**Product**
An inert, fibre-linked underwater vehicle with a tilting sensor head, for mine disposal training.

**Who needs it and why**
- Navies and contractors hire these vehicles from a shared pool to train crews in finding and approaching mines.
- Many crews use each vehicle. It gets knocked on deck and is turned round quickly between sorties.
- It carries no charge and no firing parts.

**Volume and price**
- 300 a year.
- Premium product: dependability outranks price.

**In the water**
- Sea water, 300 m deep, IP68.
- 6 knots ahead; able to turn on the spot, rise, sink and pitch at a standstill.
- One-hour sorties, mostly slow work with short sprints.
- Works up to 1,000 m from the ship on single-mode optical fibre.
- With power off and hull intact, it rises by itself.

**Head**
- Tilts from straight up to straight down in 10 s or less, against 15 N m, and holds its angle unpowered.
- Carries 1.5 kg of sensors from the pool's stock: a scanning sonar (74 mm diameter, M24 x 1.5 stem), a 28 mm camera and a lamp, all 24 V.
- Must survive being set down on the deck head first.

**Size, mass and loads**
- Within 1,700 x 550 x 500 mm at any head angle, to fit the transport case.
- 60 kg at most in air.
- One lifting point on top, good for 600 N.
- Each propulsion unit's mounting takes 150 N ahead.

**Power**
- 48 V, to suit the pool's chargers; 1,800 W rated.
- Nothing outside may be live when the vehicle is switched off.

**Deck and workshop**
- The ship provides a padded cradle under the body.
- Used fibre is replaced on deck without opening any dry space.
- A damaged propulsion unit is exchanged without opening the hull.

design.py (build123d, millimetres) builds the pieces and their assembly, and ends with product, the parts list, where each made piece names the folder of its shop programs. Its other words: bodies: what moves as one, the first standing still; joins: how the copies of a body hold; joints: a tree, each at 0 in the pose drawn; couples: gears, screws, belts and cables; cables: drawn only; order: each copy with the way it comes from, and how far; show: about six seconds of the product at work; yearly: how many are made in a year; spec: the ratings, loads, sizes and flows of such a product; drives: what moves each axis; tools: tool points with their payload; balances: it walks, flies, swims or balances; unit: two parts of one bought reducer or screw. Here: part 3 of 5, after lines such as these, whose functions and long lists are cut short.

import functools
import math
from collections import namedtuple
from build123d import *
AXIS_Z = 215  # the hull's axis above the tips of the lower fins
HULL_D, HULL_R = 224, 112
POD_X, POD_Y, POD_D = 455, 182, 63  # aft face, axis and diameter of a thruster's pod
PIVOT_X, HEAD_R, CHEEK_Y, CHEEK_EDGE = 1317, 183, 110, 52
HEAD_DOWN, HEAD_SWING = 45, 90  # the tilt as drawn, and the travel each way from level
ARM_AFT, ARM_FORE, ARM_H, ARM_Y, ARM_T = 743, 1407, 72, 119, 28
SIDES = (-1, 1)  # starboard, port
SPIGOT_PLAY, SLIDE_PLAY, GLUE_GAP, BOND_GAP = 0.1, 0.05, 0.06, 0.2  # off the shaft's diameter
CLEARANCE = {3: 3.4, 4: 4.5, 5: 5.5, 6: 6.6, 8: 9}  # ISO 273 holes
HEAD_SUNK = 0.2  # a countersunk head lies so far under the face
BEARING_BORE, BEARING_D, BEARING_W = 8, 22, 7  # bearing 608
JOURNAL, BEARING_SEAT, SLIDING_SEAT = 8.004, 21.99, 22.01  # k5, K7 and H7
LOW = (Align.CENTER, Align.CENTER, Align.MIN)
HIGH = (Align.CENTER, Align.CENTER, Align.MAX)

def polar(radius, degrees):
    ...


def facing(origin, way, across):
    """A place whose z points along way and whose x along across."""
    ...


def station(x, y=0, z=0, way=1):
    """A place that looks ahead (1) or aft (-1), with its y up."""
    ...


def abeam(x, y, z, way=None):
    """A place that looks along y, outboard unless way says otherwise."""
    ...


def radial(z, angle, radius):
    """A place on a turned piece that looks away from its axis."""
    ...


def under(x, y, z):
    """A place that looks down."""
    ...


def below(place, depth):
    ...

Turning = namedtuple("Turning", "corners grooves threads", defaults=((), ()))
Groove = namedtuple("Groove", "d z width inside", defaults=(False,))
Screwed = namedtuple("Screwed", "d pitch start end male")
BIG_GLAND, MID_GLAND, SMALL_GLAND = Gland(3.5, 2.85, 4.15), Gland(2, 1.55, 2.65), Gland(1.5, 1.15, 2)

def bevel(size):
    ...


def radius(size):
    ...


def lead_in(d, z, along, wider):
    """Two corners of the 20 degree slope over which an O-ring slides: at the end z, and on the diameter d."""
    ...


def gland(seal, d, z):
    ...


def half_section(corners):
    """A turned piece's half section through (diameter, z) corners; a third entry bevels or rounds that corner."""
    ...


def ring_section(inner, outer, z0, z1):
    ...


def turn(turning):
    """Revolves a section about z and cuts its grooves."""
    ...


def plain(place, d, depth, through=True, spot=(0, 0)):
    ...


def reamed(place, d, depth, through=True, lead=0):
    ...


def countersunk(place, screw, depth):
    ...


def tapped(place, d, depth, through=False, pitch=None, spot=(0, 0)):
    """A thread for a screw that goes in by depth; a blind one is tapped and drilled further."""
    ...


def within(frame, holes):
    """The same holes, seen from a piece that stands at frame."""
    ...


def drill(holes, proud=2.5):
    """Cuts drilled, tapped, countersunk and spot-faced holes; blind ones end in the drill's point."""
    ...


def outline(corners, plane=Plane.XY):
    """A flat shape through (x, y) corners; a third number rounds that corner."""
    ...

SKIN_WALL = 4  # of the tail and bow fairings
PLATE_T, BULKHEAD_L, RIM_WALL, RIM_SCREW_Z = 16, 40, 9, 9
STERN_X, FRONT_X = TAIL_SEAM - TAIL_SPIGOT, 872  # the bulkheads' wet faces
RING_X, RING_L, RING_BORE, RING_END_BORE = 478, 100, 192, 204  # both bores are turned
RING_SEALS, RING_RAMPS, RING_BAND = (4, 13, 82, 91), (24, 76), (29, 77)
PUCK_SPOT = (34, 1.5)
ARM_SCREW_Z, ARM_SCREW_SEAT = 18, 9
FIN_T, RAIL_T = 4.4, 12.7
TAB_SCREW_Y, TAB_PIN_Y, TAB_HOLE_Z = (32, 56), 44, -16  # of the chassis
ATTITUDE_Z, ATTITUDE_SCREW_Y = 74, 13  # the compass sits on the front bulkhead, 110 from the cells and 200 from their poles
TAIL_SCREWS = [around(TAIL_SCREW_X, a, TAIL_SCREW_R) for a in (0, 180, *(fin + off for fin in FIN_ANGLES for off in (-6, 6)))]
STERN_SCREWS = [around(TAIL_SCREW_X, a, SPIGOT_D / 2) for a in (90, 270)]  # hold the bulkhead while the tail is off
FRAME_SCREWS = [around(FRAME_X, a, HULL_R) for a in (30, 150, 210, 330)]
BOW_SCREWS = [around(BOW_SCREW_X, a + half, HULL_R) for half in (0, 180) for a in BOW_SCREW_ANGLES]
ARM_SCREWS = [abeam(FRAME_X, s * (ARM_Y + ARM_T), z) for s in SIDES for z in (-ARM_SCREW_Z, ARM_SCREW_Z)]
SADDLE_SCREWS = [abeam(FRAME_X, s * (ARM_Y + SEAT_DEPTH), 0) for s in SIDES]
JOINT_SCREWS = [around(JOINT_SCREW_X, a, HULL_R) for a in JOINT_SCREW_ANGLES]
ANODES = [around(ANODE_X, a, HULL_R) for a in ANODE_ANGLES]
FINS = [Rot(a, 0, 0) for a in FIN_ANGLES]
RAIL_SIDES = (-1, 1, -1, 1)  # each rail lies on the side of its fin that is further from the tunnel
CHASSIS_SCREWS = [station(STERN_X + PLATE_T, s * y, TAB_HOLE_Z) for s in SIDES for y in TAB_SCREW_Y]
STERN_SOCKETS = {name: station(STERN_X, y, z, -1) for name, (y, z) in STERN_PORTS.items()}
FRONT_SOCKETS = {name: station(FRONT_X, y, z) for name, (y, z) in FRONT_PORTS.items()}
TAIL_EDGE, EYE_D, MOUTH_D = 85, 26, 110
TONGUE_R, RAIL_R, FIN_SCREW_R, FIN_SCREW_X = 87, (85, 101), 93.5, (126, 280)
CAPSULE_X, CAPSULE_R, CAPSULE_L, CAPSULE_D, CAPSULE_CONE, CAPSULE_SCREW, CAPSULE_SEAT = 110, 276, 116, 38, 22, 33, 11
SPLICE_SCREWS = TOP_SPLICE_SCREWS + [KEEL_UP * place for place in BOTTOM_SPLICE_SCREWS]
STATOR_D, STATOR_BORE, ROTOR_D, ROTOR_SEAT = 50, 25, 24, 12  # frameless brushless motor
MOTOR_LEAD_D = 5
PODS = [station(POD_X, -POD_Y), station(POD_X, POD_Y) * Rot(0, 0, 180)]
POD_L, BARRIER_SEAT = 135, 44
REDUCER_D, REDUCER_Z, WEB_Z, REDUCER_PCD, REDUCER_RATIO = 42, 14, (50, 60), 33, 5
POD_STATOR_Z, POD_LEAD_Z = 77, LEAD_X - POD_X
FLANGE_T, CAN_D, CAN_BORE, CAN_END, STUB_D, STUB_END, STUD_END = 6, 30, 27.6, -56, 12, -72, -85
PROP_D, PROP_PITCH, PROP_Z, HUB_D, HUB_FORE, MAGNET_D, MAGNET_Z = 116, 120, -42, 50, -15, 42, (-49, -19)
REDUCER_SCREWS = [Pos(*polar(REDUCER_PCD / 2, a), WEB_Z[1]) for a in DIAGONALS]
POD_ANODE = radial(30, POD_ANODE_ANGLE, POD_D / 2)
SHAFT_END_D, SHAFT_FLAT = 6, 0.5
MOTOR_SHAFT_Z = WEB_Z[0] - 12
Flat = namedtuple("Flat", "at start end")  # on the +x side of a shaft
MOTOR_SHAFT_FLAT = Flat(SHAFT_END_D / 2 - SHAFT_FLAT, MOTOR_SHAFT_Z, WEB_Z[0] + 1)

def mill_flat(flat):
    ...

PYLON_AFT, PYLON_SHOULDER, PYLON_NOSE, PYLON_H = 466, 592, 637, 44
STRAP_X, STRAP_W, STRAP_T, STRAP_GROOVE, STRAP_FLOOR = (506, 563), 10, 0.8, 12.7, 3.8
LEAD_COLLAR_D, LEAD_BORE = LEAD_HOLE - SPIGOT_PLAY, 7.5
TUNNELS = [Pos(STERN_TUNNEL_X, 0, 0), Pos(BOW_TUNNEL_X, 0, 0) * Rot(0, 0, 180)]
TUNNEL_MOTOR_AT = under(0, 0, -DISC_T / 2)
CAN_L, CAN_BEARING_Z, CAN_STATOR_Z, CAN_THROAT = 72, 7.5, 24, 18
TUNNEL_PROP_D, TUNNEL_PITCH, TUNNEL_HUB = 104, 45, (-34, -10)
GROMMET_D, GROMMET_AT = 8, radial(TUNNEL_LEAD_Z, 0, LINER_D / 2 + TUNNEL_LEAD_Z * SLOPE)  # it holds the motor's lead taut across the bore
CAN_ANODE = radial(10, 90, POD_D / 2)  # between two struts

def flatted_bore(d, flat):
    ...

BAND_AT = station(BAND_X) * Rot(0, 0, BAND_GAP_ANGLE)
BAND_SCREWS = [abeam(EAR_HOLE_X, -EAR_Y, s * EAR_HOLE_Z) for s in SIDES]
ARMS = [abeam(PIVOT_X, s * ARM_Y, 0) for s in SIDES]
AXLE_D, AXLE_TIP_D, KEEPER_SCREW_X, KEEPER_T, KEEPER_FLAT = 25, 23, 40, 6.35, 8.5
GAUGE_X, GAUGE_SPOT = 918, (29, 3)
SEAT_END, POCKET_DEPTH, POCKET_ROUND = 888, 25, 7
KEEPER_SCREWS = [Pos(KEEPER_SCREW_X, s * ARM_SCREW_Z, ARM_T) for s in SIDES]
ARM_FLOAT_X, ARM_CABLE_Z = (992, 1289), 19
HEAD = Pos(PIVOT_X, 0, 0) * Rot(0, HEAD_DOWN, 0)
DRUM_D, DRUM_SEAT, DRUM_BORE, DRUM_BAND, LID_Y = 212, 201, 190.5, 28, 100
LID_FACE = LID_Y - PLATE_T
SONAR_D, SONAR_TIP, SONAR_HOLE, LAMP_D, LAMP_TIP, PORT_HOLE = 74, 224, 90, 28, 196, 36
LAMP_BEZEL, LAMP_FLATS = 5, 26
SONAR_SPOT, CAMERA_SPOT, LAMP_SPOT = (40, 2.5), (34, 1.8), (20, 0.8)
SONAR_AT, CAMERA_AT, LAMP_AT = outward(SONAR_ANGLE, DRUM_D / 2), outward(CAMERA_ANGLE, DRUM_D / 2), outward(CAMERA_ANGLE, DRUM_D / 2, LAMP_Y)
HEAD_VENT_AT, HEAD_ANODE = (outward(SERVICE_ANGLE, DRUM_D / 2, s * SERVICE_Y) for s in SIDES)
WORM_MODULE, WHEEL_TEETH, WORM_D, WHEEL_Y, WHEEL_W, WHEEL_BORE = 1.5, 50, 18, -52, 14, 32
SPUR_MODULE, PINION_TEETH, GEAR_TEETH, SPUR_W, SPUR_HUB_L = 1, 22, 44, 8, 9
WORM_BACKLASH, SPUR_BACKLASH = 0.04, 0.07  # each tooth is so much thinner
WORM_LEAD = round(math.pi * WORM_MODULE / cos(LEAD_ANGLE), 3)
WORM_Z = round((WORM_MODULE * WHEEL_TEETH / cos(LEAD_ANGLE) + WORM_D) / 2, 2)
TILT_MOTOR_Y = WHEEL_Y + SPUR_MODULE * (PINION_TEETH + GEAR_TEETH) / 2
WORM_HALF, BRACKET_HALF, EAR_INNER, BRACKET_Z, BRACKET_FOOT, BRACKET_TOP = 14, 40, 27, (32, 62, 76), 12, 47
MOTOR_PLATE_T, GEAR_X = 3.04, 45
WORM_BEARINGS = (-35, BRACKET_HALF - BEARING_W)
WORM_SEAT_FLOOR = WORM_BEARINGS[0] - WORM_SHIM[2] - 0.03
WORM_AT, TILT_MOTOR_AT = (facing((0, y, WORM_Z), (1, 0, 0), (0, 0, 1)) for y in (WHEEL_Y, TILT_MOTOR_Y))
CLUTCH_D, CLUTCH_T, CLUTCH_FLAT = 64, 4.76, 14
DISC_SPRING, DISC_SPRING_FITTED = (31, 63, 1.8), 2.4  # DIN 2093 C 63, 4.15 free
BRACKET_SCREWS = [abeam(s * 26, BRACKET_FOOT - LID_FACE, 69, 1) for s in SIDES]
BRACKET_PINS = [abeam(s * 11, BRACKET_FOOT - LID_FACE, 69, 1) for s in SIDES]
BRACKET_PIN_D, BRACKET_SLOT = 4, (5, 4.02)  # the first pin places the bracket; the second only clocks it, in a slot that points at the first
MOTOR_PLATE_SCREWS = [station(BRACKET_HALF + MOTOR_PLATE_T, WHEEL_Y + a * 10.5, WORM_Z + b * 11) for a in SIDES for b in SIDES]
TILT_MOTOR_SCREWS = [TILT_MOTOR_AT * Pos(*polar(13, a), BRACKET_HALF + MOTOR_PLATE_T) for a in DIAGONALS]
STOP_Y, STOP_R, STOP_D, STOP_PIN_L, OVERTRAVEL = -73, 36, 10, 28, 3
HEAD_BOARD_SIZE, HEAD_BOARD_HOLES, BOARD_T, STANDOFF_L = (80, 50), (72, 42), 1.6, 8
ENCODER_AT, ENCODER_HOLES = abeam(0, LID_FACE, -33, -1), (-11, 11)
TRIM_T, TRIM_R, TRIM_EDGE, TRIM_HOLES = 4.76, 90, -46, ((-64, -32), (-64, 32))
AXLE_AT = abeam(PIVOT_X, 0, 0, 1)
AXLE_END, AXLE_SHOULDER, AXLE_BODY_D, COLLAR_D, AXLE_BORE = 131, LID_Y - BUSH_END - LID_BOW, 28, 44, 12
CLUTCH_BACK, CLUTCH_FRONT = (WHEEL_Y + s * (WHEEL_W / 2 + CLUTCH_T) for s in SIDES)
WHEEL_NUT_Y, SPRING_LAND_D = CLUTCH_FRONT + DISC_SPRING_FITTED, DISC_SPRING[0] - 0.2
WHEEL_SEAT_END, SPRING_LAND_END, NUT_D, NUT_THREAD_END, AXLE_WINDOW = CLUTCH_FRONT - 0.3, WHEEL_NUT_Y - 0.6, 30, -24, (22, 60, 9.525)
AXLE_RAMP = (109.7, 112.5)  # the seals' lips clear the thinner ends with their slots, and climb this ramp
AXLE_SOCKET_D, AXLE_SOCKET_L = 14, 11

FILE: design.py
AXLE = Turning([
    (0, -AXLE_END), (AXLE_TIP_D - SLIDE_PLAY, -AXLE_END, bevel(0.8)), (AXLE_TIP_D - SLIDE_PLAY, -AXLE_RAMP[1]), (AXLE_D - SLIDE_PLAY, -AXLE_RAMP[0]),
    (AXLE_D - SLIDE_PLAY, -AXLE_SHOULDER), (COLLAR_D, -AXLE_SHOULDER, bevel(0.5)), (COLLAR_D, CLUTCH_BACK, bevel(0.5)),
    (WHEEL_BORE - SLIDE_PLAY, CLUTCH_BACK), (WHEEL_BORE - SLIDE_PLAY, WHEEL_SEAT_END - 1), (SPRING_LAND_D, WHEEL_SEAT_END), (SPRING_LAND_D, SPRING_LAND_END), (NUT_D, SPRING_LAND_END + 1),
    (NUT_D, NUT_THREAD_END - 1), (AXLE_BODY_D, NUT_THREAD_END), (AXLE_BODY_D, AXLE_SHOULDER, bevel(0.3)),
    (AXLE_D - SLIDE_PLAY, AXLE_SHOULDER), (AXLE_D - SLIDE_PLAY, AXLE_RAMP[0]), (AXLE_TIP_D - SLIDE_PLAY, AXLE_RAMP[1]), (AXLE_TIP_D - SLIDE_PLAY, AXLE_END, bevel(0.8)),
    *lead_in(AXLE_SOCKET_D, AXLE_END, -1.5, 1), (AXLE_SOCKET_D, AXLE_END - AXLE_SOCKET_L), (0, AXLE_END - AXLE_SOCKET_L)],
    [Groove(27.7, SPRING_LAND_END, 3)], [Screwed(NUT_D, 1.5, NUT_THREAD_END, SPRING_LAND_END + 3, True)])
AXLE_SLOTS = [Flat(KEEPER_FLAT, *sorted((s * (ARM_Y - KEEPER_T - 0.05), s * (ARM_Y + 0.05)))) for s in SIDES]
AXLE_FLAT = Flat(CLUTCH_FLAT, CLUTCH_BACK, NUT_THREAD_END + 1)
AXLE_WAY = [plain(Pos(0, 0, AXLE_END), AXLE_BORE, AXLE_END - AXLE_WINDOW[0] - 6, False)]
AXLE_STOP = [reamed(radial(STOP_Y, 90, COLLAR_D / 2), STOP_D, 13, False)]


def make_axle():
    """Fast in both arms, so the sea's thrust on its two ends cancels; the cable runs in its port half"""
    with BuildPart() as axle:
        turn(AXLE)
        for flat in (*AXLE_SLOTS, AXLE_FLAT):
            mill_flat(flat)
        with BuildSketch(Plane.YZ):
            with Locations((0, sum(AXLE_WINDOW[:2]) / 2)):
                SlotOverall(AXLE_WINDOW[1] - AXLE_WINDOW[0], AXLE_WINDOW[2], rotation=90)
        extrude(amount=AXLE_BODY_D, mode=Mode.SUBTRACT)
        drill(AXLE_WAY + AXLE_STOP)
    return axle.part


def clutch_outline():
    with BuildSketch() as plate:
        Circle(CLUTCH_D / 2)
        add(flatted_bore(WHEEL_BORE + 0.2, CLUTCH_FLAT + 0.1), mode=Mode.SUBTRACT)
    return plate.sketch


def make_clutch_plate():
    with BuildPart() as plate:
        extrude(clutch_outline(), CLUTCH_T)
    return plate.part


def gear_outline(module, teeth, backlash):
    """Involute teeth of 20 degrees, the first on the x axis."""
    pitch, pressure = module * teeth / 2, math.radians(20)
    base, root, tip = pitch * math.cos(pressure), pitch - 1.25 * module, pitch + module
    involute = lambda angle: math.tan(angle) - angle
    half = lambda r: math.degrees(math.pi / (2 * teeth) - backlash / (2 * pitch) + involute(pressure) - involute(math.acos(min(base / r, 1))))
    foot, edges = max(base, root), []
    for middle in (360 * k / teeth for k in range(teeth)):
        for side in SIDES:
            edges.append(Edge.make_three_point_arc(*(polar(r, middle + side * half(r)) for r in (foot, (foot + tip) / 2, tip))))
            if foot > root:
                edges.append(Edge.make_line(polar(root, middle + side * half(root)), polar(foot, middle + side * half(foot))))
        edges.append(Edge.make_line(polar(tip, middle - half(tip)), polar(tip, middle + half(tip))))
        edges.append(Edge.make_line(polar(root, middle + half(root)), polar(root, middle + 360 / teeth - half(root))))
    return Face(Wire(edges))


WHEEL_R = WORM_Z - WORM_D / 2
WHEEL_RIM_R, HOB_R, THROAT_R = WHEEL_R + 1.5 * WORM_MODULE, WORM_D / 2 + 1.25 * WORM_MODULE, WORM_D / 2 - WORM_MODULE


def hobbed(z, r, side):
    """The angle from a gap's middle to that flank, at the radius r and z off the wheel's middle: as far as a hob of the worm's size sweeps."""
    angles, deepest = [], math.sqrt(HOB_R ** 2 - z * z)
    for k in range(61):
        depth = deepest + (WORM_Z - r - deepest) * k / 60
        half = WORM_LEAD / 4 + WORM_BACKLASH / 2 - (math.hypot(depth, z) - WORM_D / 2) * math.tan(math.radians(20))
        along = side * half + WORM_LEAD * math.atan2(z, depth) / math.tau
        chord = math.sqrt(max(r * r - (WORM_Z - depth) ** 2, 0))
        angles += [side * (math.atan2(x, WORM_Z - depth) - (x - along) / WHEEL_R) for x in (-chord, chord)]
    return side * math.degrees(max(angles))


def wheel_section(z):
    """The teeth at z off the wheel's middle, the first on the x axis."""
    root, tip = WORM_Z - math.sqrt(HOB_R ** 2 - z * z), min(WHEEL_RIM_R, WORM_Z - math.sqrt(THROAT_R ** 2 - z * z))
    behind, ahead = ([(r, hobbed(z, r, side)) for r in (root + 0.1, (root + tip) / 2, tip)] for side in SIDES)
    edges, step = [], 360 / WHEEL_TEETH
    for gap in (step * (k + 0.5) for k in range(WHEEL_TEETH)):
        down, up = ([(*polar(r, gap + angle), z) for r, angle in flank] for flank in (behind[::-1], ahead))
        edges += [Edge.make_three_point_arc(*down), Edge.make_line(down[-1], up[0]), Edge.make_three_point_arc(*up), Edge.make_line(up[-1], (*polar(tip, gap + step + behind[-1][1]), z))]
    return Wire(edges)


def make_worm_wheel():
    """A catalogue wheel, throated so that it bears on the worm along lines; its two faces are those of the slip clutch"""
    with BuildPart() as wheel:
        add(Solid.make_loft([wheel_section(WHEEL_W * k / 6) for k in range(-3, 4)]))
        Hole(WHEEL_BORE / 2)
        chamfer(wheel.edges().filter_by(GeomType.CIRCLE).filter_by(lambda e: abs(e.radius - WHEEL_BORE / 2) < 0.01), 0.5)
    return wheel.part


WORM_TIP_D, WORM_ROOT_D, WORM_END = WORM_D + 2 * WORM_MODULE, WORM_D - 2.5 * WORM_MODULE, GEAR_X + SPUR_W + SPUR_HUB_L
WORM_GAP = WORM_LEAD / 2 + WORM_BACKLASH - 2.5 * WORM_MODULE * math.tan(math.radians(20))  # the groove's width at its root
WORM = Turning([
    (0, WORM_BEARINGS[0] + 2.2), (2.5, WORM_BEARINGS[0]), (JOURNAL, WORM_BEARINGS[0], bevel(0.4)), (JOURNAL, WORM_BEARINGS[0] + BEARING_W), (12, WORM_BEARINGS[0] + BEARING_W), (12, -WORM_HALF, radius(0.8)), (WORM_TIP_D, -WORM_HALF, bevel(1.5)),
    (WORM_TIP_D, WORM_HALF, bevel(1.5)), (12, WORM_HALF, radius(0.8)), (12, WORM_BEARINGS[1]), (JOURNAL, WORM_BEARINGS[1]), (JOURNAL, BRACKET_HALF + 1),
    (BEARING_BORE - 0.02, BRACKET_HALF + 2), (BEARING_BORE - 0.02, WORM_END, bevel(0.4)), (0, WORM_END)])
WORM_PHASE = HEAD_DOWN * WHEEL_TEETH / 360 % 1 - 0.5  # in leads, so that it meshes at the tilt as drawn
WORM_FLAT = Flat(BEARING_BORE / 2 - SHAFT_FLAT, GEAR_X + SPUR_W, WORM_END)


def make_worm():
    """Single start, right hand, hardened and polished, greased in the dry drum; its lead angle is under 5 degrees, so it holds the head without a brake"""
    depth = (WORM_TIP_D - WORM_ROOT_D) / 2 + 0.3
    wide = WORM_GAP / 2 + depth * math.tan(math.radians(20))
    root = WORM_ROOT_D / 2
    groove = outline([(root, -WORM_GAP / 2), (root + depth, -wide), (root + depth, wide), (root, WORM_GAP / 2)], Plane.XZ)
    one_turn = Solid.sweep(groove.face(), Edge.make_helix(WORM_LEAD, WORM_LEAD, root), is_frenet=True)
    with BuildPart() as worm:
        turn(WORM)
        for k in range(-4, 4):
            add(Pos(0, 0, (k + WORM_PHASE) * WORM_LEAD) * one_turn, mode=Mode.SUBTRACT, clean=False)
        mill_flat(WORM_FLAT)
    return worm.part


def spur_blank(teeth, bore, hub):
    tip = SPUR_MODULE * (teeth + 2)
    return Turning([(bore, 0, bevel(0.3)), (tip, 0), (tip, SPUR_W), (hub, SPUR_W), (hub, SPUR_W + SPUR_HUB_L, bevel(0.5)), (bore, SPUR_W + SPUR_HUB_L, bevel(0.3))])


def hub_screw(bore, hub):
    return [tapped(radial(SPUR_W + SPUR_HUB_L / 2, 0, hub / 2), 4, (hub - bore) / 2 + 0.8, True)]


PINION, GEAR = (PINION_TEETH, SHAFT_END_D, 16), (GEAR_TEETH, BEARING_BORE, 18)


def spur(teeth, bore, hub):
    with BuildPart() as gear:
        turn(spur_blank(teeth, bore, hub))
        extrude(gear_outline(SPUR_MODULE, teeth, SPUR_BACKLASH), SPUR_W + SPUR_HUB_L, dir=(0, 0, 1), mode=Mode.INTERSECT)
        drill(hub_screw(bore, hub), 1)
    return gear.part


def make_pinion():
    return spur(*PINION)


def make_spur_gear():
    return spur(*GEAR)


BRACKET_AT = abeam(0, -LID_FACE, 0, 1)  # z from the lid's face, y down
BRACKET_BORE = within(BRACKET_AT, [plain(station(BRACKET_HALF, WHEEL_Y, WORM_Z), 16, 2 * BRACKET_HALF + 1)])
BRACKET_FOOT_HOLES = within(BRACKET_AT, [*(plain(place, CLEARANCE[5], BRACKET_FOOT + 1) for place in BRACKET_SCREWS), reamed(BRACKET_PINS[0], BRACKET_PIN_D, BRACKET_FOOT + 2)])
BRACKET_SLOT_AT = BRACKET_AT.inverse() * BRACKET_PINS[1]
BRACKET_END_HOLES = within(BRACKET_AT, [tapped(below(place, MOTOR_PLATE_T), 3, 5.2) for place in MOTOR_PLATE_SCREWS])


def make_worm_bracket():
    with BuildPart() as bracket:
        with Locations((0, -BRACKET_Z[0], 0)):
            Box(2 * BRACKET_HALF, BRACKET_Z[2] - BRACKET_Z[0], BRACKET_FOOT, align=(Align.CENTER, Align.MAX, Align.MIN))
            Box(2 * BRACKET_HALF, BRACKET_Z[1] - BRACKET_Z[0], BRACKET_TOP, align=(Align.CENTER, Align.MAX, Align.MIN))
        with Locations((0, 0, BRACKET_FOOT)):
            Box(2 * EAR_INNER, 200, BRACKET_TOP, align=LOW, mode=Mode.SUBTRACT)
        with Locations(BRACKET_BORE[0].place):
            Cylinder(BEARING_SEAT / 2, BRACKET_HALF - WORM_SEAT_FLOOR, align=HIGH, mode=Mode.SUBTRACT)
        with BuildSketch(Plane(BRACKET_SLOT_AT)):
            SlotOverall(*BRACKET_SLOT)
        extrude(amount=-BRACKET_FOOT, mode=Mode.SUBTRACT)
        drill(BRACKET_BORE + BRACKET_FOOT_HOLES + BRACKET_END_HOLES, 1)
    return bracket.part


MOTOR_PLATE_AT = station(BRACKET_HALF)
MOTOR_PLATE_HOLES = within(MOTOR_PLATE_AT, [countersunk(place, 3, 4) for place in TILT_MOTOR_SCREWS + MOTOR_PLATE_SCREWS])


def motor_plate_blank():
    with BuildSketch() as blank:
        add(outline([(WHEEL_Y - 17, WORM_Z - 17, 4), (TILT_MOTOR_Y + 17, WORM_Z - 17, 4), (TILT_MOTOR_Y + 17, WORM_Z + 17, 4), (WHEEL_Y - 17, WORM_Z + 17, 4)]))
        for y, d in ((WHEEL_Y, 17), (TILT_MOTOR_Y, 12.2)):
            with Locations((y, WORM_Z)):
                Circle(d / 2, mode=Mode.SUBTRACT)
    return blank.sketch


def make_motor_plate():
    """Carries the gearmotor and traps the worm's bearing"""
    with BuildPart() as plate:
        extrude(motor_plate_blank(), MOTOR_PLATE_T)
        drill(MOTOR_PLATE_HOLES, 1)
    return plate.part


def trim_outline():
    with BuildSketch() as plate:
        Circle(TRIM_R)
        with Locations((TRIM_EDGE, 0)):
            Rectangle(2 * TRIM_R, 2 * TRIM_R, align=(Align.MAX, Align.CENTER), mode=Mode.INTERSECT)
        fillet(plate.vertices().group_by(Axis.X)[-1], 5)
        with Locations(*TRIM_HOLES):
            Circle(CLEARANCE[5] / 2, mode=Mode.SUBTRACT)
    return plate.sketch


def make_trim_plate():
    """Stacked on the port lid, they balance the head about its pivot"""
    with BuildPart() as plate:
        extrude(trim_outline(), TRIM_T)
    return plate.part


# The camera's tube; z outward from its shoulder
BONDED_SEAL = (24.7, 32, 2)
CAMERA_TUBE_AT = below(CAMERA_AT, CAMERA_SPOT[1] - BONDED_SEAL[2])
CAMERA_TUBE_D, CAMERA_TUBE_L, CAMERA_D, CAMERA_Z, WINDOW_D, WINDOW_T = 42, 68, 28, 12, 36, 12
WINDOW_Z = CAMERA_TUBE_L - WINDOW_T
CAMERA_TUBE = Turning([
    (12, -12, bevel(0.5)), (24, -12, bevel(1)), (24, 0), (CAMERA_TUBE_D, 0, bevel(3)), (CAMERA_TUBE_D, CAMERA_TUBE_L, bevel(0.7)), *lead_in(WINDOW_D, CAMERA_TUBE_L, -1, 1),
    (WINDOW_D, WINDOW_Z), (CAMERA_D + 0.2, WINDOW_Z, bevel(0.5)), (CAMERA_D + 0.2, CAMERA_Z), (12, CAMERA_Z)],
    [Groove(21.7, -3, 3), Groove(CAMERA_TUBE_D - 1.6, CAMERA_TUBE_L - 11, 2)], [Screwed(24, 1.5, -12, -3, True), Screwed(CAMERA_TUBE_D, 1, CAMERA_TUBE_L, CAMERA_TUBE_L - 9, True)])
WINDOW_SEAL_Z = 4
WINDOW = Turning([(0, 0), (WINDOW_D - SPIGOT_PLAY, 0, bevel(0.6)), (WINDOW_D - SPIGOT_PLAY, WINDOW_T, bevel(0.3)), (0, WINDOW_T)], [gland(SMALL_GLAND, WINDOW_D, WINDOW_SEAL_Z)])
BEZEL = Turning([(CAMERA_TUBE_D, -8, bevel(0.5)), (47, -8, bevel(0.4)), (47, 2, bevel(1)), (31, 2, bevel(0.8)), (31, 0), (CAMERA_TUBE_D, 0)],
                [Groove(CAMERA_TUBE_D + 0.4, -2, 2, True)], [Screwed(CAMERA_TUBE_D, 1, -8, -2, False)])


HOOK_HOLES = [plain(radial(7, a, CAMERA_TUBE_D / 2), 4, 4, False) for a in (0, 180)]  # for a pin spanner


def make_camera_tube():
    """Screwed tight first; the camera is then turned until its picture is level, and bonded."""
    with BuildPart() as tube:
        turn(CAMERA_TUBE)
        drill(HOOK_HOLES, 1)
    return tube.part


def make_window():
    with BuildPart() as window:
        turn(WINDOW)
    return window.part


def make_bezel():
    with BuildPart() as bezel:
        turn(BEZEL)
    return bezel.part


# ---------------------------------------------------------------- Chassis and electrics in the hull
SHEET_T, SHEET_BEND = 2.28, 2.5
CHASSIS_END_GAP = 2.5  # the front tabs slide on their pins and stay clear as the sea bows the bulkheads in

CHASSIS_X, CHASSIS_L, CHASSIS_Z, CHASSIS_HALF, CHASSIS_FLANGE = STERN_X + PLATE_T, FRONT_X - STERN_X - 2 * PLATE_T - CHASSIS_END_GAP, -32, 90, 20
CHASSIS_SETBACK, TAB_SPAN, TAB_H = 10, (20, 66), 26
CHASSIS_AT, DECK_Z = Pos(CHASSIS_X, 0, CHASSIS_Z), CHASSIS_Z + SHEET_T
CONTROLLER_SIZE, CONTROLLER_HOLES, CONTROLLER_LIFT = (130, 100), (120, 90), 10
CONTROLLER_AT = Pos(668, 0, CHASSIS_Z + CONTROLLER_LIFT)
CONTROLLER_POSTS = [CONTROLLER_AT * Pos(a * CONTROLLER_HOLES[0] / 2, b * CONTROLLER_HOLES[1] / 2, -CONTROLLER_LIFT) for a in SIDES for b in SIDES]
CONTROLLER_PLUGS = {"key": (-50, -32), "power": (-50, -16), "leak": (-50, 0), "coil": (-50, 16), "drives": (-50, 32), "attitude": (20, -40), "link": (20, 40),
                    "depth": (50, -34), "transponder": (50, -19), "altimeter": (50, -4), "radio": (50, 11), "head": (50, 29)}
HEAD_BOARD_PLUGS = {"hull": (-16, -19), "encoder": (16, -19), "motor": (-22, 19), "camera": (0, 19), "lamp": (22, 19), "sonar": (34, 0), "leak": (2, -19)}

RUNNER_D, RUNNER_L, RUNNER_FLAT, RUNNER_PLAY, RUNNER_SCREW_Z = 16, 44, 6.5, 0.1, 12
RUNNER_Y = math.sqrt((RING_BORE / 2 - RUNNER_PLAY - RUNNER_D / 2) ** 2 - (CHASSIS_Z - RUNNER_FLAT) ** 2)
RUNNERS = [facing((RING_X + sum(RING_BAND) / 2, s * RUNNER_Y, CHASSIS_Z - RUNNER_FLAT), (1, 0, 0), (0, 0, 1)) for s in SIDES]
RUNNER = Turning([(0, -RUNNER_L / 2), (RUNNER_D, -RUNNER_L / 2, bevel(3)), (RUNNER_D, RUNNER_L / 2, bevel(3)), (0, RUNNER_L / 2)])
RUNNER_FACE = Flat(RUNNER_FLAT, -RUNNER_L / 2, RUNNER_L / 2)
RUNNER_HOLES = [tapped(radial(s * RUNNER_SCREW_Z, 0, RUNNER_FLAT), 4, 7.8) for s in SIDES]
RUNNER_SCREWS = [below(runner * hole.place, -SHEET_T) for runner in RUNNERS for hole in RUNNER_HOLES]


def make_runner():
    """Two carry the chassis in the coupling ring, so that it stays within 1 mm of its place while the fore body is off"""
    with BuildPart() as runner:
        turn(RUNNER)
        mill_flat(RUNNER_FACE)
        drill(RUNNER_HOLES, 1)
    return runner.part


# A bought unit: its size, and its sockets as (face, first, second coordinate on that face); those in its sole look up through the chassis and are plugged from above
Unit = namedtuple("Unit", "size sockets")
SOCKET_W, SOCKET_L, POWER_Y = 10, 4, 20
BATTERY_X, BATTERY_LIFT, BATTERY_LUGS, LUG_SIZE = 716, 4, (190, 154), (20, 14, 12)
BELLY_R = 102  # 2.8 from the hull, and 2.1 in the narrowest tube at 30 bar
COOLING_PAD, COOLING_PAD_X, COOLING_PAD_ANGLES = (160, 25, 3.2), 746, (250, 290)  # 4 thick when free
BATTERY = Unit((226, 150, BELLY_R + CHASSIS_Z), {  # its poles stand together, so that the two main cores enclose no loop
    "plus": ("sole", -66, -69), "minus": ("sole", -83, -57), "data": ("sole", -26, 61), "charge": ("sole", 106, -24)})
FUSE = Unit((64, 40, 28), {"in": ("sole", 10, -10), "out": ("sole", -10, -10), "standby": ("sole", 0, 10)})
CONTACTOR = Unit((46, 44, 50), {"in": ("sole", 8, -13), "out": ("sole", -8, -13), "coil": ("sole", 0, 13)})
BUS_OUTLETS = (8, 23)
BUS = Unit((52, 90, 26), {"plus": ("sole", 14, -POWER_Y), "minus": ("sole", 14, POWER_Y), "standby": ("sole", 14, 0), **{s * y: ("sole", -14, -s * y) for s in SIDES for y in BUS_OUTLETS}})
CONVERTER = Unit((60, 56, 14), {"plus": ("sole", -10, -16), "minus": ("sole", -10, 14), "out": ("sole", 10, 0)})
LEAK_SENSOR, PROBE_D, PROBE_GAP = Unit((14, 64, 12), {"in": ("sole", 0, -8), "out": ("sole", 0, 8)}), 8, 1
FLANK_DRIVER = Unit((68, 34, 24), {"power": ("top", -24, 0), "motor": ("fore", 0, 17), "port": ("top", 20, 7), "starboard": ("top", 20, -7)})
TUNNEL_DRIVER = Unit((50, 30, 16), {"power": ("top", 0, 0), "motor": ("top", -17, 0), "port": ("top", 17, 7), "starboard": ("top", 17, -7)})
LINK = Unit((70, 50, 20), {"data": ("top", -27, 6), "fibre": ("top", 20, 12)})
ATTITUDE, ATTITUDE_SEAT = Unit((40, 36, 20), {"data": ("top", 0, 0)}), 10
RADIO = Unit((40, 24, 12), {"data": ("top", -10, 0), "aerial": ("top", 10, 0)})
CHARGE_GUARD = Unit((40, 24, 16), {"in": ("top", -10, 0), "out": ("top", 10, 0)})
BATTERY_AT, FUSE_AT, CONTACTOR_AT, BUS_AT, CONVERTER_AT = (under(x, y, CHASSIS_Z) for x, y in ((BATTERY_X, 0), (535, POWER_Y), (460, POWER_Y), (385, 0), (535, -38)))
LEAK_SENSORS = [under(x, 0, CHASSIS_Z) for x in (350, 591)]  # one on each side of the coupling ring
DRIVER_Y = 62
FLANK_DRIVERS = [Pos(456, s * DRIVER_Y, DECK_Z) for s in SIDES]
BOW_DRIVER_AT, STERN_DRIVER_AT, LINK_AT, RADIO_AT, CHARGE_GUARD_AT = (Pos(x, y, DECK_Z) for x, y in ((815, -52), (385, DRIVER_Y), (775, 34), (762, -10), (812, -16)))
ATTITUDE_AT = station(FRONT_X - PLATE_T, 0, ATTITUDE_Z, -1)
TUNNEL_DRIVERS = [BOW_DRIVER_AT, STERN_DRIVER_AT]
HUNG_UNITS = [(FUSE, FUSE_AT), (CONTACTOR, CONTACTOR_AT), (BUS, BUS_AT), (CONVERTER, CONVERTER_AT), (LEAK_SENSOR, LEAK_SENSORS[0])]
BAY_UNITS = [(LEAK_SENSOR, LEAK_SENSORS[1])]
DECK_UNITS = [*((FLANK_DRIVER, at) for at in FLANK_DRIVERS), *((TUNNEL_DRIVER, at) for at in TUNNEL_DRIVERS), (LINK, LINK_AT), (RADIO, RADIO_AT), (CHARGE_GUARD, CHARGE_GUARD_AT)]


def feet(unit):
    length, width, _ = unit.size
    if unit is BATTERY:
        return [(a * BATTERY_LUGS[0] / 2, b * BATTERY_LUGS[1] / 2) for a in SIDES for b in SIDES]
    return [(s * (length / 2 - 7), 0) if length >= width else (0, s * (width / 2 - 7)) for s in SIDES]


def socket_place(unit, name):
    face, a, b = unit.sockets[name]
    length, _, height = unit.size
    return {"top": Pos(a, b, height), "sole": under(a, b, 0), "fore": station(length / 2, a, b)}[face]


HUNG_SCREWS, BAY_SCREWS, DECK_SCREWS, BATTERY_SCREWS = (
    [at * under(x, y, -SHEET_T) for unit, at in units for x, y in feet(unit)] for units in (HUNG_UNITS, BAY_UNITS, DECK_UNITS, [(BATTERY, BATTERY_AT)]))
SOCKET_WINDOWS = [at * socket_place(unit, name) for unit, at in (*HUNG_UNITS, *BAY_UNITS, (BATTERY, BATTERY_AT)) for name in unit.sockets]
TAB_HOLES = within(CHASSIS_AT, [
    *(plain(below(place, -SHEET_T), CLEARANCE[5], 3) for place in CHASSIS_SCREWS), *(plain(station(CHASSIS_X + CHASSIS_L, s * TAB_PIN_Y, TAB_HOLE_Z), CLEARANCE[5], 3) for s in SIDES)])
POST_HOLES = within(CHASSIS_AT, [plain(below(place, -SHEET_T), 4.2, 3) for place in CONTROLLER_POSTS])


def bent_strip(corners, plane):
    """The section of sheet that is bent along this middle line."""
    with BuildSketch(plane) as section:
        with BuildLine():
            FilletPolyline(*corners, radius=SHEET_BEND + SHEET_T / 2)
        trace(line_width=SHEET_T)
    return section.sketch


def deck_openings():
    spots = lambda places: [(place.position.X - CHASSIS_X, place.position.Y) for place in places]
    with BuildSketch() as openings:
        for places, d in ((HUNG_SCREWS + BAY_SCREWS + DECK_SCREWS + RUNNER_SCREWS, CLEARANCE[4]), (BATTERY_SCREWS, CLEARANCE[5])):
            with Locations(*spots(places)):
                Circle(d / 2)
        with Locations(*spots(SOCKET_WINDOWS)):
            RectangleRounded(SOCKET_W + 2, SOCKET_W + 2, 1.5)
        with Locations(*spots([CONTROLLER_AT])):
            RectangleRounded(100, 70, 10)
    return openings.sketch


def make_chassis():
    """A channel between the bulkheads: drivers and controller stand on it, battery and switchgear hang low beneath it."""
    wall, half = CHASSIS_HALF - SHEET_T / 2, SHEET_T / 2
    with BuildPart() as chassis:
        extrude(bent_strip([(-wall, CHASSIS_FLANGE), (-wall, half), (wall, half), (wall, CHASSIS_FLANGE)], Plane.YZ.offset(CHASSIS_SETBACK)), CHASSIS_L - 2 * CHASSIS_SETBACK, dir=(1, 0, 0))
        for s in SIDES:
            tabs = [(half, TAB_H), (half, half), (CHASSIS_L - half, half), (CHASSIS_L - half, TAB_H)]
            extrude(bent_strip(tabs, Plane.XZ.offset(-s * TAB_SPAN[0])), TAB_SPAN[1] - TAB_SPAN[0], dir=(0, s, 0))
        extrude(deck_openings(), SHEET_T, dir=(0, 0, 1), mode=Mode.SUBTRACT)
        drill(TAB_HOLES + POST_HOLES, 1)
    return chassis.part


def bare_board(size, holes):
    with BuildPart() as board:
        with BuildSketch():
            RectangleRounded(*size, 3)
            with GridLocations(*holes, 2, 2):
                Circle(1.6, mode=Mode.SUBTRACT)
        extrude(amount=BOARD_T)
    return board.part


def make_controller():
    return bare_board(CONTROLLER_SIZE, CONTROLLER_HOLES)


def make_head_board():
    return bare_board(HEAD_BOARD_SIZE, HEAD_BOARD_HOLES)


# ---------------------------------------------------------------- Bought parts, to their catalogue sizes
KEY_AF = {3: 2.5, 4: 3, 5: 4, 6: 5}


def revolved(*corners):
    with BuildPart() as part:
        revolve(half_section(corners), Axis.Z)
    return part.part


def tube(inner, outer, z0, z1):
    return revolved((inner, z0), (outer, z0), (outer, z1), (inner, z1))


def make_race(face, split):
    return revolved((face, 0, bevel(0.3)), (split, 0), (split, 2.5), (split - 1, BEARING_W / 2), (split, BEARING_W - 2.5), (split, BEARING_W), (face, BEARING_W, bevel(0.3)))


def hexagon(across_flats, z0, z1, mode=Mode.ADD):
    with BuildSketch(Plane.XY.offset(z0)) as section:
        RegularPolygon(across_flats / 2, 6, major_radius=False)
    extrude(section.sketch, z1 - z0, mode=mode)


@functools.cache
def make_screw(standard, d, length):
    """ISO 4762 cap, ISO 7380 button, ISO 10642 countersunk and ISO 4026 set screws, and ISO 4017 bolts."""
    cap = {3: 5.5, 4: 7, 5: 8.5, 6: 10}[d]
    head, top, key = {
        4762: ([(d, 0), (cap, 0), (cap, d, bevel(0.1 * d)), (0, d)], d, KEY_AF[d]),
        7380: ([(d, 0), (1.9 * d, 0), (1.9 * d, 0.1 * d), (1.4 * d, 0.45 * d, radius(0.5 * d)), (0.8 * d, 0.55 * d), (0, 0.55 * d)], 0.55 * d, 0.62 * d),
        10642: ([(d, -0.62 * d), (2.24 * d, 0), (0, 0)], 0, 0.62 * d),
        4026: ([(d, 0), (0, 0)], 0, d / 2),
        4017: ([(d, 0), (0, 0)], round(d / 1.5, 1), cap)}[standard]
    with BuildPart() as screw:
        revolve(half_section([(0, -length), (d, -length, bevel(0.1 * d)), *head]), Axis.Z)
        if standard == 4017:
            hexagon(key, 0, top)
        else:
            hexagon(key, top - 0.45 * d, top, Mode.SUBTRACT)
    return screw.part


@functools.cache
def make_lock_nut(d):
    """ISO 7040"""
    flats, body, height = {4: (7, 3.2, 5), 5: (8, 4.7, 6.2), 6: (10, 5.2, 7), 8: (13, 6.8, 9.2)}[d]
    with BuildPart() as nut:
        hexagon(flats, 0, body)
        Cylinder(0.47 * flats, height, align=LOW)
        Hole(d / 2)
    return nut.part


@functools.cache
def make_o_ring(bore, cord, root):
    """Stretched onto its groove's root, by which its cord thins."""
    fitted = cord * math.sqrt((bore + cord) / (root + cord))
    with BuildPart() as ring:
        Torus((root + fitted) / 2, fitted / 2)
    return ring.part


def make_dowel(d, length):
    """ISO 2338"""
    return revolved((0, 0), (d, 0, bevel(0.1 * d)), (d, length, bevel(0.1 * d)), (0, length))


def make_chassis_pin():
    """Its cone finds a tab's hole from 2 mm off; the knurl is drawn smooth"""
    return revolved((0, -8), (5.08, -8, bevel(0.5)), (5.08, 0), (5, 0), (5, 7), (0.6, 14), (0, 14))


def make_shaft_seal(bore, outer, width):
    return revolved((bore, 0), (outer, 0, bevel(0.4)), (outer, width), (bore + 3, width), (bore, width - 2))


def make_tunnel_stator():
    """Potted winding with its lead's terminal."""
    with BuildPart() as stator:
        revolve(ring_section(STATOR_BORE, STATOR_D - GLUE_GAP, 0, 28), Axis.Z)
        with Locations((16.5, 0, 0)):
            Box(6, 10, 8.5, align=HIGH)
    return stator.part


JACK_D, JACK_L, JACK_STEM = 8, 9, 17  # the flank motors' plug has three ring contacts, so it fits at any turn
JACK_SOCKET_R = (11.5, 20.8)  # from the motor's axis; the shaft's aft bearing passes inside it


def make_flank_stator():
    """Potted winding with its socket, which a mandrel in the pod's lead hole lines up while the glue sets."""
    with BuildPart() as stator:
        revolve(ring_section(STATOR_BORE, STATOR_D - GLUE_GAP, 0, 38), Axis.Z)
        with Locations((sum(JACK_SOCKET_R) / 2, 0, 0)):
            Box(JACK_SOCKET_R[1] - JACK_SOCKET_R[0], 13, 15, align=HIGH)
        with Locations(radial(POD_LEAD_Z - POD_STATOR_Z, 0, JACK_SOCKET_R[0])):
            Cylinder(JACK_D / 2 + 0.05, 2 * JACK_L, align=LOW, mode=Mode.SUBTRACT)
    return stator.part


def make_motor_plug():
    stem = LEAD_BORE - GLUE_GAP
    return revolved((0, -JACK_STEM), (stem, -JACK_STEM, bevel(0.5)), (stem, 0), (10.5, 0), (10.5, 2), (JACK_D, 2), (JACK_D, 2 + JACK_L, bevel(1.5)), (0, 2 + JACK_L))


def make_reducer_housing():
    with BuildPart() as housing:
        revolve(ring_section(20.2, REDUCER_D, REDUCER_Z, WEB_Z[0]), Axis.Z)
        with Locations(*[below(place, WEB_Z[1] - WEB_Z[0]) for place in REDUCER_SCREWS]):
            Cylinder(1.5, 8, align=HIGH, mode=Mode.SUBTRACT)
    return housing.part


def make_reducer_input():
    with BuildPart() as sun:
        revolve(ring_section(0, 20, 34, WEB_Z[0] - 0.5), Axis.Z)
        extrude(Pos(0, 0, MOTOR_SHAFT_Z - 1) * flatted_bore(SHAFT_END_D, MOTOR_SHAFT_FLAT.at + 0.02), 20, mode=Mode.SUBTRACT)
    return sun.part


def make_reducer_output():
    with BuildPart() as carrier:
        revolve(half_section([(0, -4), (8, -4, bevel(0.4)), (8, REDUCER_Z - 3), (20, REDUCER_Z - 3), (20, 33.8), (0, 33.8)]), Axis.Z)
        mill_flat(Flat(3.5, -4, 8))
    return carrier.part


MAGNET_SCREW = radial(3, 0, 9.5)


def make_inner_magnets():
    with BuildPart() as rotor:
        revolve(half_section([(0, MAGNET_Z[0]), (26, MAGNET_Z[0], bevel(0.5)), (26, MAGNET_Z[1]), (20, MAGNET_Z[1] + 3), (20, REDUCER_Z - 3), (8.02, REDUCER_Z - 3), (8.02, -5), (0, -5)]), Axis.Z)
        with Locations(MAGNET_SCREW):
            Cylinder(2, 14, mode=Mode.SUBTRACT)
    return rotor.part


def make_strap():
    """A band clamp round pod and pylon, in the pylon's frame; its screw buckle is left out"""
    def loop(grown):
        with BuildSketch(Plane.YZ) as shape:
            with BuildLine() as parts:
                CenterArc((0, POD_Y - HULL_R), POD_D / 2 + grown, 0, 360)
            centre, r, corner = POD_Y - HULL_R, POD_D / 2 + grown, (PYLON_H / 2 + grown, STRAP_FLOOR - grown)
            reach = math.hypot(corner[0], centre - corner[1])
            angle = math.degrees(math.atan2(corner[1] - centre, corner[0]) + math.acos(r / reach))
            y, z = polar(r, angle)
            make_face(parts.edges())
            Polygon((-corner[0], corner[1]), corner, (y, centre + z), (-y, centre + z), align=None)
        return shape.sketch
    with BuildPart() as strap:
        extrude(loop(STRAP_T) - loop(0), STRAP_W / 2, both=True)
    return strap.part


def unit_threads(unit):
    return [(under(x, y, 0), 5 if unit is BATTERY else 4) for x, y in feet(unit)]


def sockets_and_threads(unit):
    with Locations(*[below(socket_place(unit, name), 5) for name in unit.sockets]):
        Box(SOCKET_W, SOCKET_W, SOCKET_L + 5, align=LOW)
    for place, d in unit_threads(unit):
        with Locations(place):
            Cylinder(d / 2, 8.5, align=HIGH, mode=Mode.SUBTRACT)


def make_unit(unit):
    with BuildPart() as case:
        Box(*unit.size, align=LOW)
        fillet(case.edges().filter_by(Axis.X), 1.5)
        sockets_and_threads(unit)
    return case.part


def make_leak_sensor(bore):
    """Its probe ends just above the bilge of that bore: 50 cm3 of water trip it."""
    with BuildPart() as sensor:
        add(make_unit(LEAK_SENSOR))
        with Locations((0, 0, LEAK_SENSOR.size[2])):
            Cylinder(PROBE_D / 2, CHASSIS_Z + bore / 2 - PROBE_GAP - LEAK_SENSOR.size[2], align=LOW)
    return sensor.part


def make_attitude_sensor():
    with BuildPart() as case:
        Box(*ATTITUDE.size, align=LOW)
        fillet(case.edges().filter_by(Axis.Z), 3)
        with Locations(socket_place(ATTITUDE, "data")):
            Box(SOCKET_W, SOCKET_W, SOCKET_L, align=LOW)
        with Locations(*[(s * ATTITUDE_SCREW_Y, 0, ATTITUDE.size[2]) for s in SIDES]):
            CounterBoreHole(CLEARANCE[4] / 2, 4, ATTITUDE.size[2] - ATTITUDE_SEAT)
    return case.part


HEAD_PROBE_Y, HEAD_PROBE_W, HEAD_PROBE_T, TAPE_T, TAPE_SPARE = 48, 14, 6, 1, 5


def make_head_probe():
    """A sensing tape round half of the drum's wall, with its terminal: some of it lies in the bilge at every tilt, and 20 cm3 trip it."""
    wall = DRUM_SEAT / 2 - GLUE_GAP
    with BuildPart() as probe:
        with BuildSketch(Plane.XY.rotated((0, -TAPE_SPARE, 0))):
            with Locations((wall - TAPE_T / 2, 0)):
                Rectangle(TAPE_T, HEAD_PROBE_W)
        revolve(axis=Axis.Y, revolution_arc=2 * (HEAD_SWING + TAPE_SPARE))
        with Locations((0, 0, TAPE_T / 2 - wall)):
            Box(12, HEAD_PROBE_W - 2, HEAD_PROBE_T - TAPE_T / 2, align=LOW)
    return probe.part


def make_battery():
    """Three banks of 18650 cells, bedded lengthwise in a tight aluminium case. It hangs from the chassis by four tapped lugs, clear of the hull."""
    length, width, height = BATTERY.size
    with BuildPart() as case:
        with BuildSketch(Plane.YZ) as section:
            with Locations((0, CHASSIS_Z)):
                Circle(BELLY_R)
            with Locations((0, BATTERY_LIFT)):
                Rectangle(width, height, align=(Align.CENTER, Align.MIN), mode=Mode.INTERSECT)
            fillet(section.vertices().filter_by(lambda v: abs(v.X) > width / 2 - 1), 4)
        extrude(amount=length / 2, both=True)
        with Locations(*feet(BATTERY)):
            Box(*LUG_SIZE, align=LOW)
        sockets_and_threads(BATTERY)
    return case.part


def make_cooling_pad():
    """Stuck on the battery's belly, it leads the heat into the hull and takes up the tube's tolerance."""
    length, width, thickness = COOLING_PAD
    spread = math.degrees(width / BELLY_R)
    with BuildPart() as pad:
        revolve(ring_section(2 * BELLY_R, 2 * (BELLY_R + thickness), -length / 2, length / 2).rotate(Axis.Z, -spread / 2), Axis.Z, spread)
    return pad.part


# A bulkhead socket and its plug: the hexagon and its height, the barrel's thread, pitch and top, the sleeve and its top, and the height of the mated pair
Connector = namedtuple("Connector", "hexagon neck barrel pitch top sleeve sleeve_top mated")
WIRES, COAX, OPTICAL = (Connector(19, 10, 16, 1.5, 26, 22, sleeve_top, mated) for sleeve_top, mated in ((40, 55), (44, 62), (50, 80)))
LAMP_BASE, LAMP_PIN = Connector(16, 6, 12, 1, 16, LAMP_D, 0, 0), (6.35, 34)


def make_penetrator(kind):
    """A bulkhead socket M12 x 1 with its face seal, potted leads and a threaded barrel for the plug's sleeve."""
    flange = kind.hexagon + 3
    with BuildPart() as socket_body:
        revolve(half_section([(0, -PLATE_T), (12, -PLATE_T, bevel(0.6)), (12, 0), (flange, 0), (flange, 2), (kind.barrel, 2), (kind.barrel, kind.top, bevel(0.6)), (0, kind.top)]), Axis.Z)
        hexagon(kind.hexagon, 2, kind.neck)
    return socket_body.part


def make_wet_plug(kind):
    """Moulded onto its cable; its loose sleeve is screwed down by hand."""
    body = kind.barrel - 0.5
    return revolved((kind.barrel, kind.neck), (kind.sleeve, kind.neck, bevel(0.5)), (kind.sleeve, kind.sleeve_top, bevel(2)), (body, kind.sleeve_top), (body, kind.mated - 9), (9, kind.mated),
                    (0, kind.mated), (0, kind.top + 1), (kind.barrel, kind.top + 1))


def make_lamp_socket():
    """Its one pin has two ring contacts, so the lamp mates at any turn."""
    with BuildPart() as socket_body:
        add(make_penetrator(LAMP_BASE))
        revolve(half_section([(0, LAMP_BASE.top), (LAMP_PIN[0], LAMP_BASE.top), (*LAMP_PIN, bevel(1.5)), (0, LAMP_PIN[1])]), Axis.Z)
    return socket_body.part


def make_grommet():
    shank = GROMMET_D - GLUE_GAP
    return revolved((MOTOR_LEAD_D, -3), (shank, -3, bevel(0.4)), (shank, 0), (11, 0), (11, 1.5, bevel(0.5)), (MOTOR_LEAD_D + 1, 1.5), (MOTOR_LEAD_D, 0))


def make_eye():
    """A bell mouth each way: round the outer one the glass is strained 0.6%."""
    d = EYE_D - SPIGOT_PLAY
    return revolved((4, 0, radius(10)), (d, 0), (d, SKIN_WALL), (32, SKIN_WALL), (32, SKIN_WALL + 2), (d, SKIN_WALL + 2), (d, 18.5), (4, 18.5, radius(8)))


def make_plug(thread, length, d, height, key):
    """A flanged plug with a face seal and a hexagon socket."""
    with BuildPart() as plug_body:
        revolve(half_section([(0, -length), (thread, -length, bevel(0.6)), (thread, 0), (d, 0), (d, height, bevel(0.8)), (0, height)]), Axis.Z)
        hexagon(key, height - 2.5, height, Mode.SUBTRACT)
    return plug_body.part


def make_transducer(d, height, length):
    """A potted puck on an M24 x 1.5 stem."""
    return revolved((0, -length), (20, -length, bevel(1)), (20, -9), (24, -9), (24, 0), (PUCK_SPOT[0] - 1, 0), (PUCK_SPOT[0] - 1, 1.7), (d, 1.7), (d, height, radius(2)), (0, height))


def make_gauge(dished):
    with BuildPart() as gauge:
        revolve(half_section([(0, -10), (20, -10, bevel(0.8)), (20, 0), (GAUGE_SPOT[0] - 1, 0), (GAUGE_SPOT[0] - 1, GAUGE_SPOT[1], bevel(0.5)),
                              *([(20, GAUGE_SPOT[1]), (8, -1), (0, -1)] if dished else [(0, GAUGE_SPOT[1])])]), Axis.Z)
        if not dished:
            hexagon(8, -1, GAUGE_SPOT[1], Mode.SUBTRACT)
    return gauge.part


def make_key_switch():
    """A reed switch that follows the coupling ring's bore, under the magnet key."""
    with BuildPart() as switch:
        Box(30, 14, 9, align=HIGH)
        with Locations((0, 0, -RING_BORE / 2)):
            Cylinder(RING_BORE / 2 - GLUE_GAP, 60, rotation=(0, 90, 0), mode=Mode.INTERSECT)
    return switch.part


def make_tilt_motor():
    with BuildPart() as case:
        revolve(half_section([(0, -55), (32, -55, bevel(1)), (32, 9), (31, 9), (31, 10), (32, 10), (32, BRACKET_HALF, bevel(0.5)), (12, BRACKET_HALF), (12, BRACKET_HALF + 2),
                              (SHAFT_END_D + 0.1, BRACKET_HALF + 2), (SHAFT_END_D + 0.1, 20), (0, 20)]), Axis.Z)
        with Locations(radial(-45, 270, 15)):
            Box(10, 10, 5, align=LOW)
        with Locations(*[TILT_MOTOR_AT.inverse() * below(place, MOTOR_PLATE_T) for place in TILT_MOTOR_SCREWS]):
            Cylinder(1.5, 6, align=HIGH, mode=Mode.SUBTRACT)
    return case.part


def make_tilt_motor_shaft():
    with BuildPart() as shaft:
        revolve(half_section([(0, 20.1), (SHAFT_END_D - 0.02, 20.1), (SHAFT_END_D - 0.02, WORM_END, bevel(0.4)), (0, WORM_END)]), Axis.Z)
        mill_flat(Flat(SHAFT_END_D / 2 - SHAFT_FLAT, GEAR_X + 4, WORM_END))
    return shaft.part


def make_disc_spring():
    """As it is fitted: its rim bears on the clutch plate, its bore's edge on the nut."""
    inner, outer, thickness = DISC_SPRING
    return revolved((outer, 0), (outer, thickness), (inner, DISC_SPRING_FITTED), (inner, DISC_SPRING_FITTED - thickness))


def make_wheel_nut():
    """Lock nut KMK 6, with its own locking insert."""
    with BuildPart() as nut:
        revolve(half_section([(NUT_D, 0), (45, 0, bevel(0.5)), (45, 9, bevel(2)), (NUT_D, 9)]), Axis.Z)
        with PolarLocations(22.5, 4):
            Box(4, 5, 20, mode=Mode.SUBTRACT)
    return nut.part


def make_read_head():
    with BuildPart() as reader:
        Box(30, 16, 12, align=LOW)
        with Locations(*[(x, 0) for x in ENCODER_HOLES]):
            Hole(CLEARANCE[3] / 2)
        with Locations((0, -3, 12)):
            Box(10, 6, SOCKET_L, align=LOW)
    return reader.part


def make_pillar():
    """Hexagon standoff M3, male and female."""
    with BuildPart() as pillar:
        hexagon(5.5, 0, STANDOFF_L)
        Cylinder(1.5, 6, align=HIGH)
        with Locations((0, 0, STANDOFF_L)):
            Cylinder(1.5, 6, align=HIGH, mode=Mode.SUBTRACT)
    return pillar.part


def make_sonar():
    tip, neck = SONAR_TIP - DRUM_D / 2 + SONAR_SPOT[1], SONAR_SPOT[0] - 1
    return revolved((0, -10), (24, -10, bevel(1)), (24, 0), (neck, 0), (neck, 4), (SONAR_D, 4, bevel(2)), (SONAR_D, tip, radius(6)), (0, tip))


def make_lamp():
    """It screws onto its socket by two spanner flats that stand outside the shell; a bezel holds its glass."""
    tip, base, well = LAMP_TIP - DRUM_D / 2 + LAMP_SPOT[1], LAMP_BASE, LAMP_PIN[0] + 0.1
    with BuildPart() as lamp:
        turn(Turning([(base.barrel, base.neck), (LAMP_D, base.neck, bevel(1)), (LAMP_D, tip, bevel(1)), (LAMP_D - 6, tip), (LAMP_D - 8, tip - 2), (0, tip - 2),
                      (0, LAMP_PIN[1] + 1), (well, LAMP_PIN[1] + 1), (well, base.top + 1), (base.barrel, base.top + 1)], [Groove(LAMP_D - 1.5, tip - LAMP_BEZEL - 1, 1)]))
        with Locations((0, 0, tip - LAMP_BEZEL - 0.5)), GridLocations(2 * LAMP_FLATS, 0, 2, 1):
            Box(LAMP_FLATS, LAMP_D, 8, align=HIGH, mode=Mode.SUBTRACT)
    return lamp.part


ELBOW_D, ELBOW_Z, ELBOW_REACH, ELBOW_NOSE, AXLE_SOCKET_FLANGE, AXLE_SOCKET_SEAL_Z = 20, ARM_Y + ARM_CABLE_Z - AXLE_END, 22, 8, 2, -7


def make_axle_socket():
    """It seals on its stem, so it turns until the elbow points aft; the arm traps both."""
    stem = AXLE_SOCKET_D - SLIDE_PLAY
    with BuildPart() as socket_body:
        turn(Turning([(0, 0.5 - AXLE_SOCKET_L), (stem, 0.5 - AXLE_SOCKET_L, bevel(0.6)), (stem, 0), (ELBOW_D, 0), (ELBOW_D, AXLE_SOCKET_FLANGE), (ELBOW_NOSE, AXLE_SOCKET_FLANGE), (ELBOW_NOSE, -5), (0, -5)],
                     [gland(SMALL_GLAND, AXLE_SOCKET_D, AXLE_SOCKET_SEAL_Z)]))
    return socket_body.part


def make_elbow():
    """Right-angle wet-mate plug; its outlet lies in the arm's slot."""
    top = ARM_Y + POCKET_DEPTH - AXLE_END - 0.2
    with BuildPart() as elbow:
        revolve(half_section([(0, -4.5), (ELBOW_NOSE, -4.5, bevel(0.6)), (ELBOW_NOSE, AXLE_SOCKET_FLANGE), (ELBOW_D, AXLE_SOCKET_FLANGE), (ELBOW_D, top, bevel(0.5)), (0, top)]), Axis.Z)
        with Locations(station(0, 0, ELBOW_Z, -1)):
            Cylinder(4.5, ELBOW_REACH, align=LOW)
    return elbow.part


# ---------------------------------------------------------------- Where everything stands
VEHICLE = Pos(0, 0, AXIS_Z)
AHEAD, ASTERN, UP, DOWN = (1, 0, 0), (-1, 0, 0), (0, 0, 1), (0, 0, -1)
OUTBOARD = [(0, s, 0) for s in SIDES]


def flush(places):
    return [below(place, HEAD_SUNK) for place in places]


def each(frames, places):
    return [frame * place for frame in frames for place in places]


def in_groove(frames, seal, starts):
    return each(frames, [Pos(0, 0, z + seal.width / 2) for z in starts])


def in_head(places):
    return each([HEAD], places)


def stacked(places, count, thickness):
    return [below(place, -k * thickness) for place in places for k in range(count)]


TUNNEL_MOTORS = each(TUNNELS, [TUNNEL_MOTOR_AT])
MOTOR_ENDS = each(PODS, [Pos(0, 0, POD_L)]) + each(TUNNEL_MOTORS, [Pos(0, 0, CAN_L)])
SEATED_BEARINGS = each(PODS, [Pos(0, 0, WEB_Z[1] - BEARING_W)]) + each(TUNNEL_MOTORS, [Pos(0, 0, CAN_BEARING_Z)])
BEARINGS = SEATED_BEARINGS + MOTOR_ENDS + in_head([WORM_AT * Pos(0, 0, z) for z in WORM_BEARINGS])
WET_BEARINGS = (3, 4, 7, 8)  # those of the flooded tunnel motors
DRY_BEARINGS = tuple(k for k in range(1, len(BEARINGS) + 1) if k not in WET_BEARINGS)
TUNNEL_NUTS = each(TUNNEL_MOTORS, [under(0, 0, TUNNEL_HUB[0])])
PROP_NUTS = each(PODS, [under(0, 0, STUB_END)])
CAPSULES = each(FINS[2:], [Pos(CAPSULE_X, CAPSULE_R) * Rot(0, a, 0) for a in (0, 180)])
GEARS = in_head([at * Pos(0, 0, GEAR_X) for at in (WORM_AT, TILT_MOTOR_AT)])
SET_SCREW_L = 6
GEAR_SCREWS = [gear * radial(SPUR_W + SPUR_HUB_L / 2, 0, bore / 2 - SHAFT_FLAT + SET_SCREW_L) for gear, (_, bore, _) in zip(GEARS, (GEAR, PINION))]
GAUGES = each(ARMS, [Pos(GAUGE_X - PIVOT_X, 0, ARM_T - GAUGE_SPOT[1])])
ALL_ANODES = [*ANODES, *each(PODS, [POD_ANODE]), HEAD * HEAD_ANODE, *each(TUNNEL_MOTORS, [CAN_ANODE])]  # one at least on each housing that the others are insulated from
FIBRE_SOCKET, COAX_SOCKET, LAMP_SOCKET = STERN_SOCKETS["fibre"], FRONT_SOCKETS["antenna"], HEAD * below(LAMP_AT, LAMP_SPOT[1])
WIRE_SOCKETS = [place for sockets in (STERN_SOCKETS, FRONT_SOCKETS) for name, place in sockets.items() if name not in ("fibre", "antenna")]
AXLE_SOCKET_AT = AXLE_AT * Pos(0, 0, AXLE_END)
FIN_FACES = [fin * Pos(0, 0, -side * FIN_T / 2) for fin, side in zip(FINS, RAIL_SIDES)]
CUPS = TAIL_SCREWS + BOW_SCREWS + SPLICE_SCREWS


def fin_screws(fins, stations, lift=0):
    return [FIN_FACES[k] * facing((x, FIN_SCREW_R, -RAIL_SIDES[k] * lift), (0, 0, -RAIL_SIDES[k]), AHEAD) for k in fins for x in stations]


# Screws that clamp only metal go in with medium threadlocker, which also keeps the stainless threads from galling. It cracks ASA, so all that pass
# a plastic piece have a nylon locking patch and PTFE paste instead: those in cups get 1.5 N m, the shells' 0.4
SCREWS = {  # name: standard, thread, length, places of the heads
    "Tail screw": (10642, 4, 16, flush(TAIL_SCREWS)),
    "Stern screw": (10642, 4, 12, flush(STERN_SCREWS)),
    "Frame screw": (10642, 5, 12, flush(FRAME_SCREWS)),
    "Joint screw": (10642, 5, 10, flush(JOINT_SCREWS)),
    "Saddle screw": (10642, 4, 20, flush(SADDLE_SCREWS)),

    "Splice screw": (10642, 4, 12, flush(SPLICE_SCREWS)),
    "Bow screw": (10642, 4, 8, flush(BOW_SCREWS)),
    "Arm screw": (4762, 6, 40, [below(place, ARM_SCREW_SEAT) for place in ARM_SCREWS]),
    "Keeper screw": (4762, 6, 25, each(ARMS, [below(place, ARM_SCREW_SEAT) for place in KEEPER_SCREWS])),
    "Band screw": (4762, 5, 20, each([BAND_AT], BAND_SCREWS)),
    "Anode screw": (10642, 4, 8, [below(place, -2) for place in ALL_ANODES]),
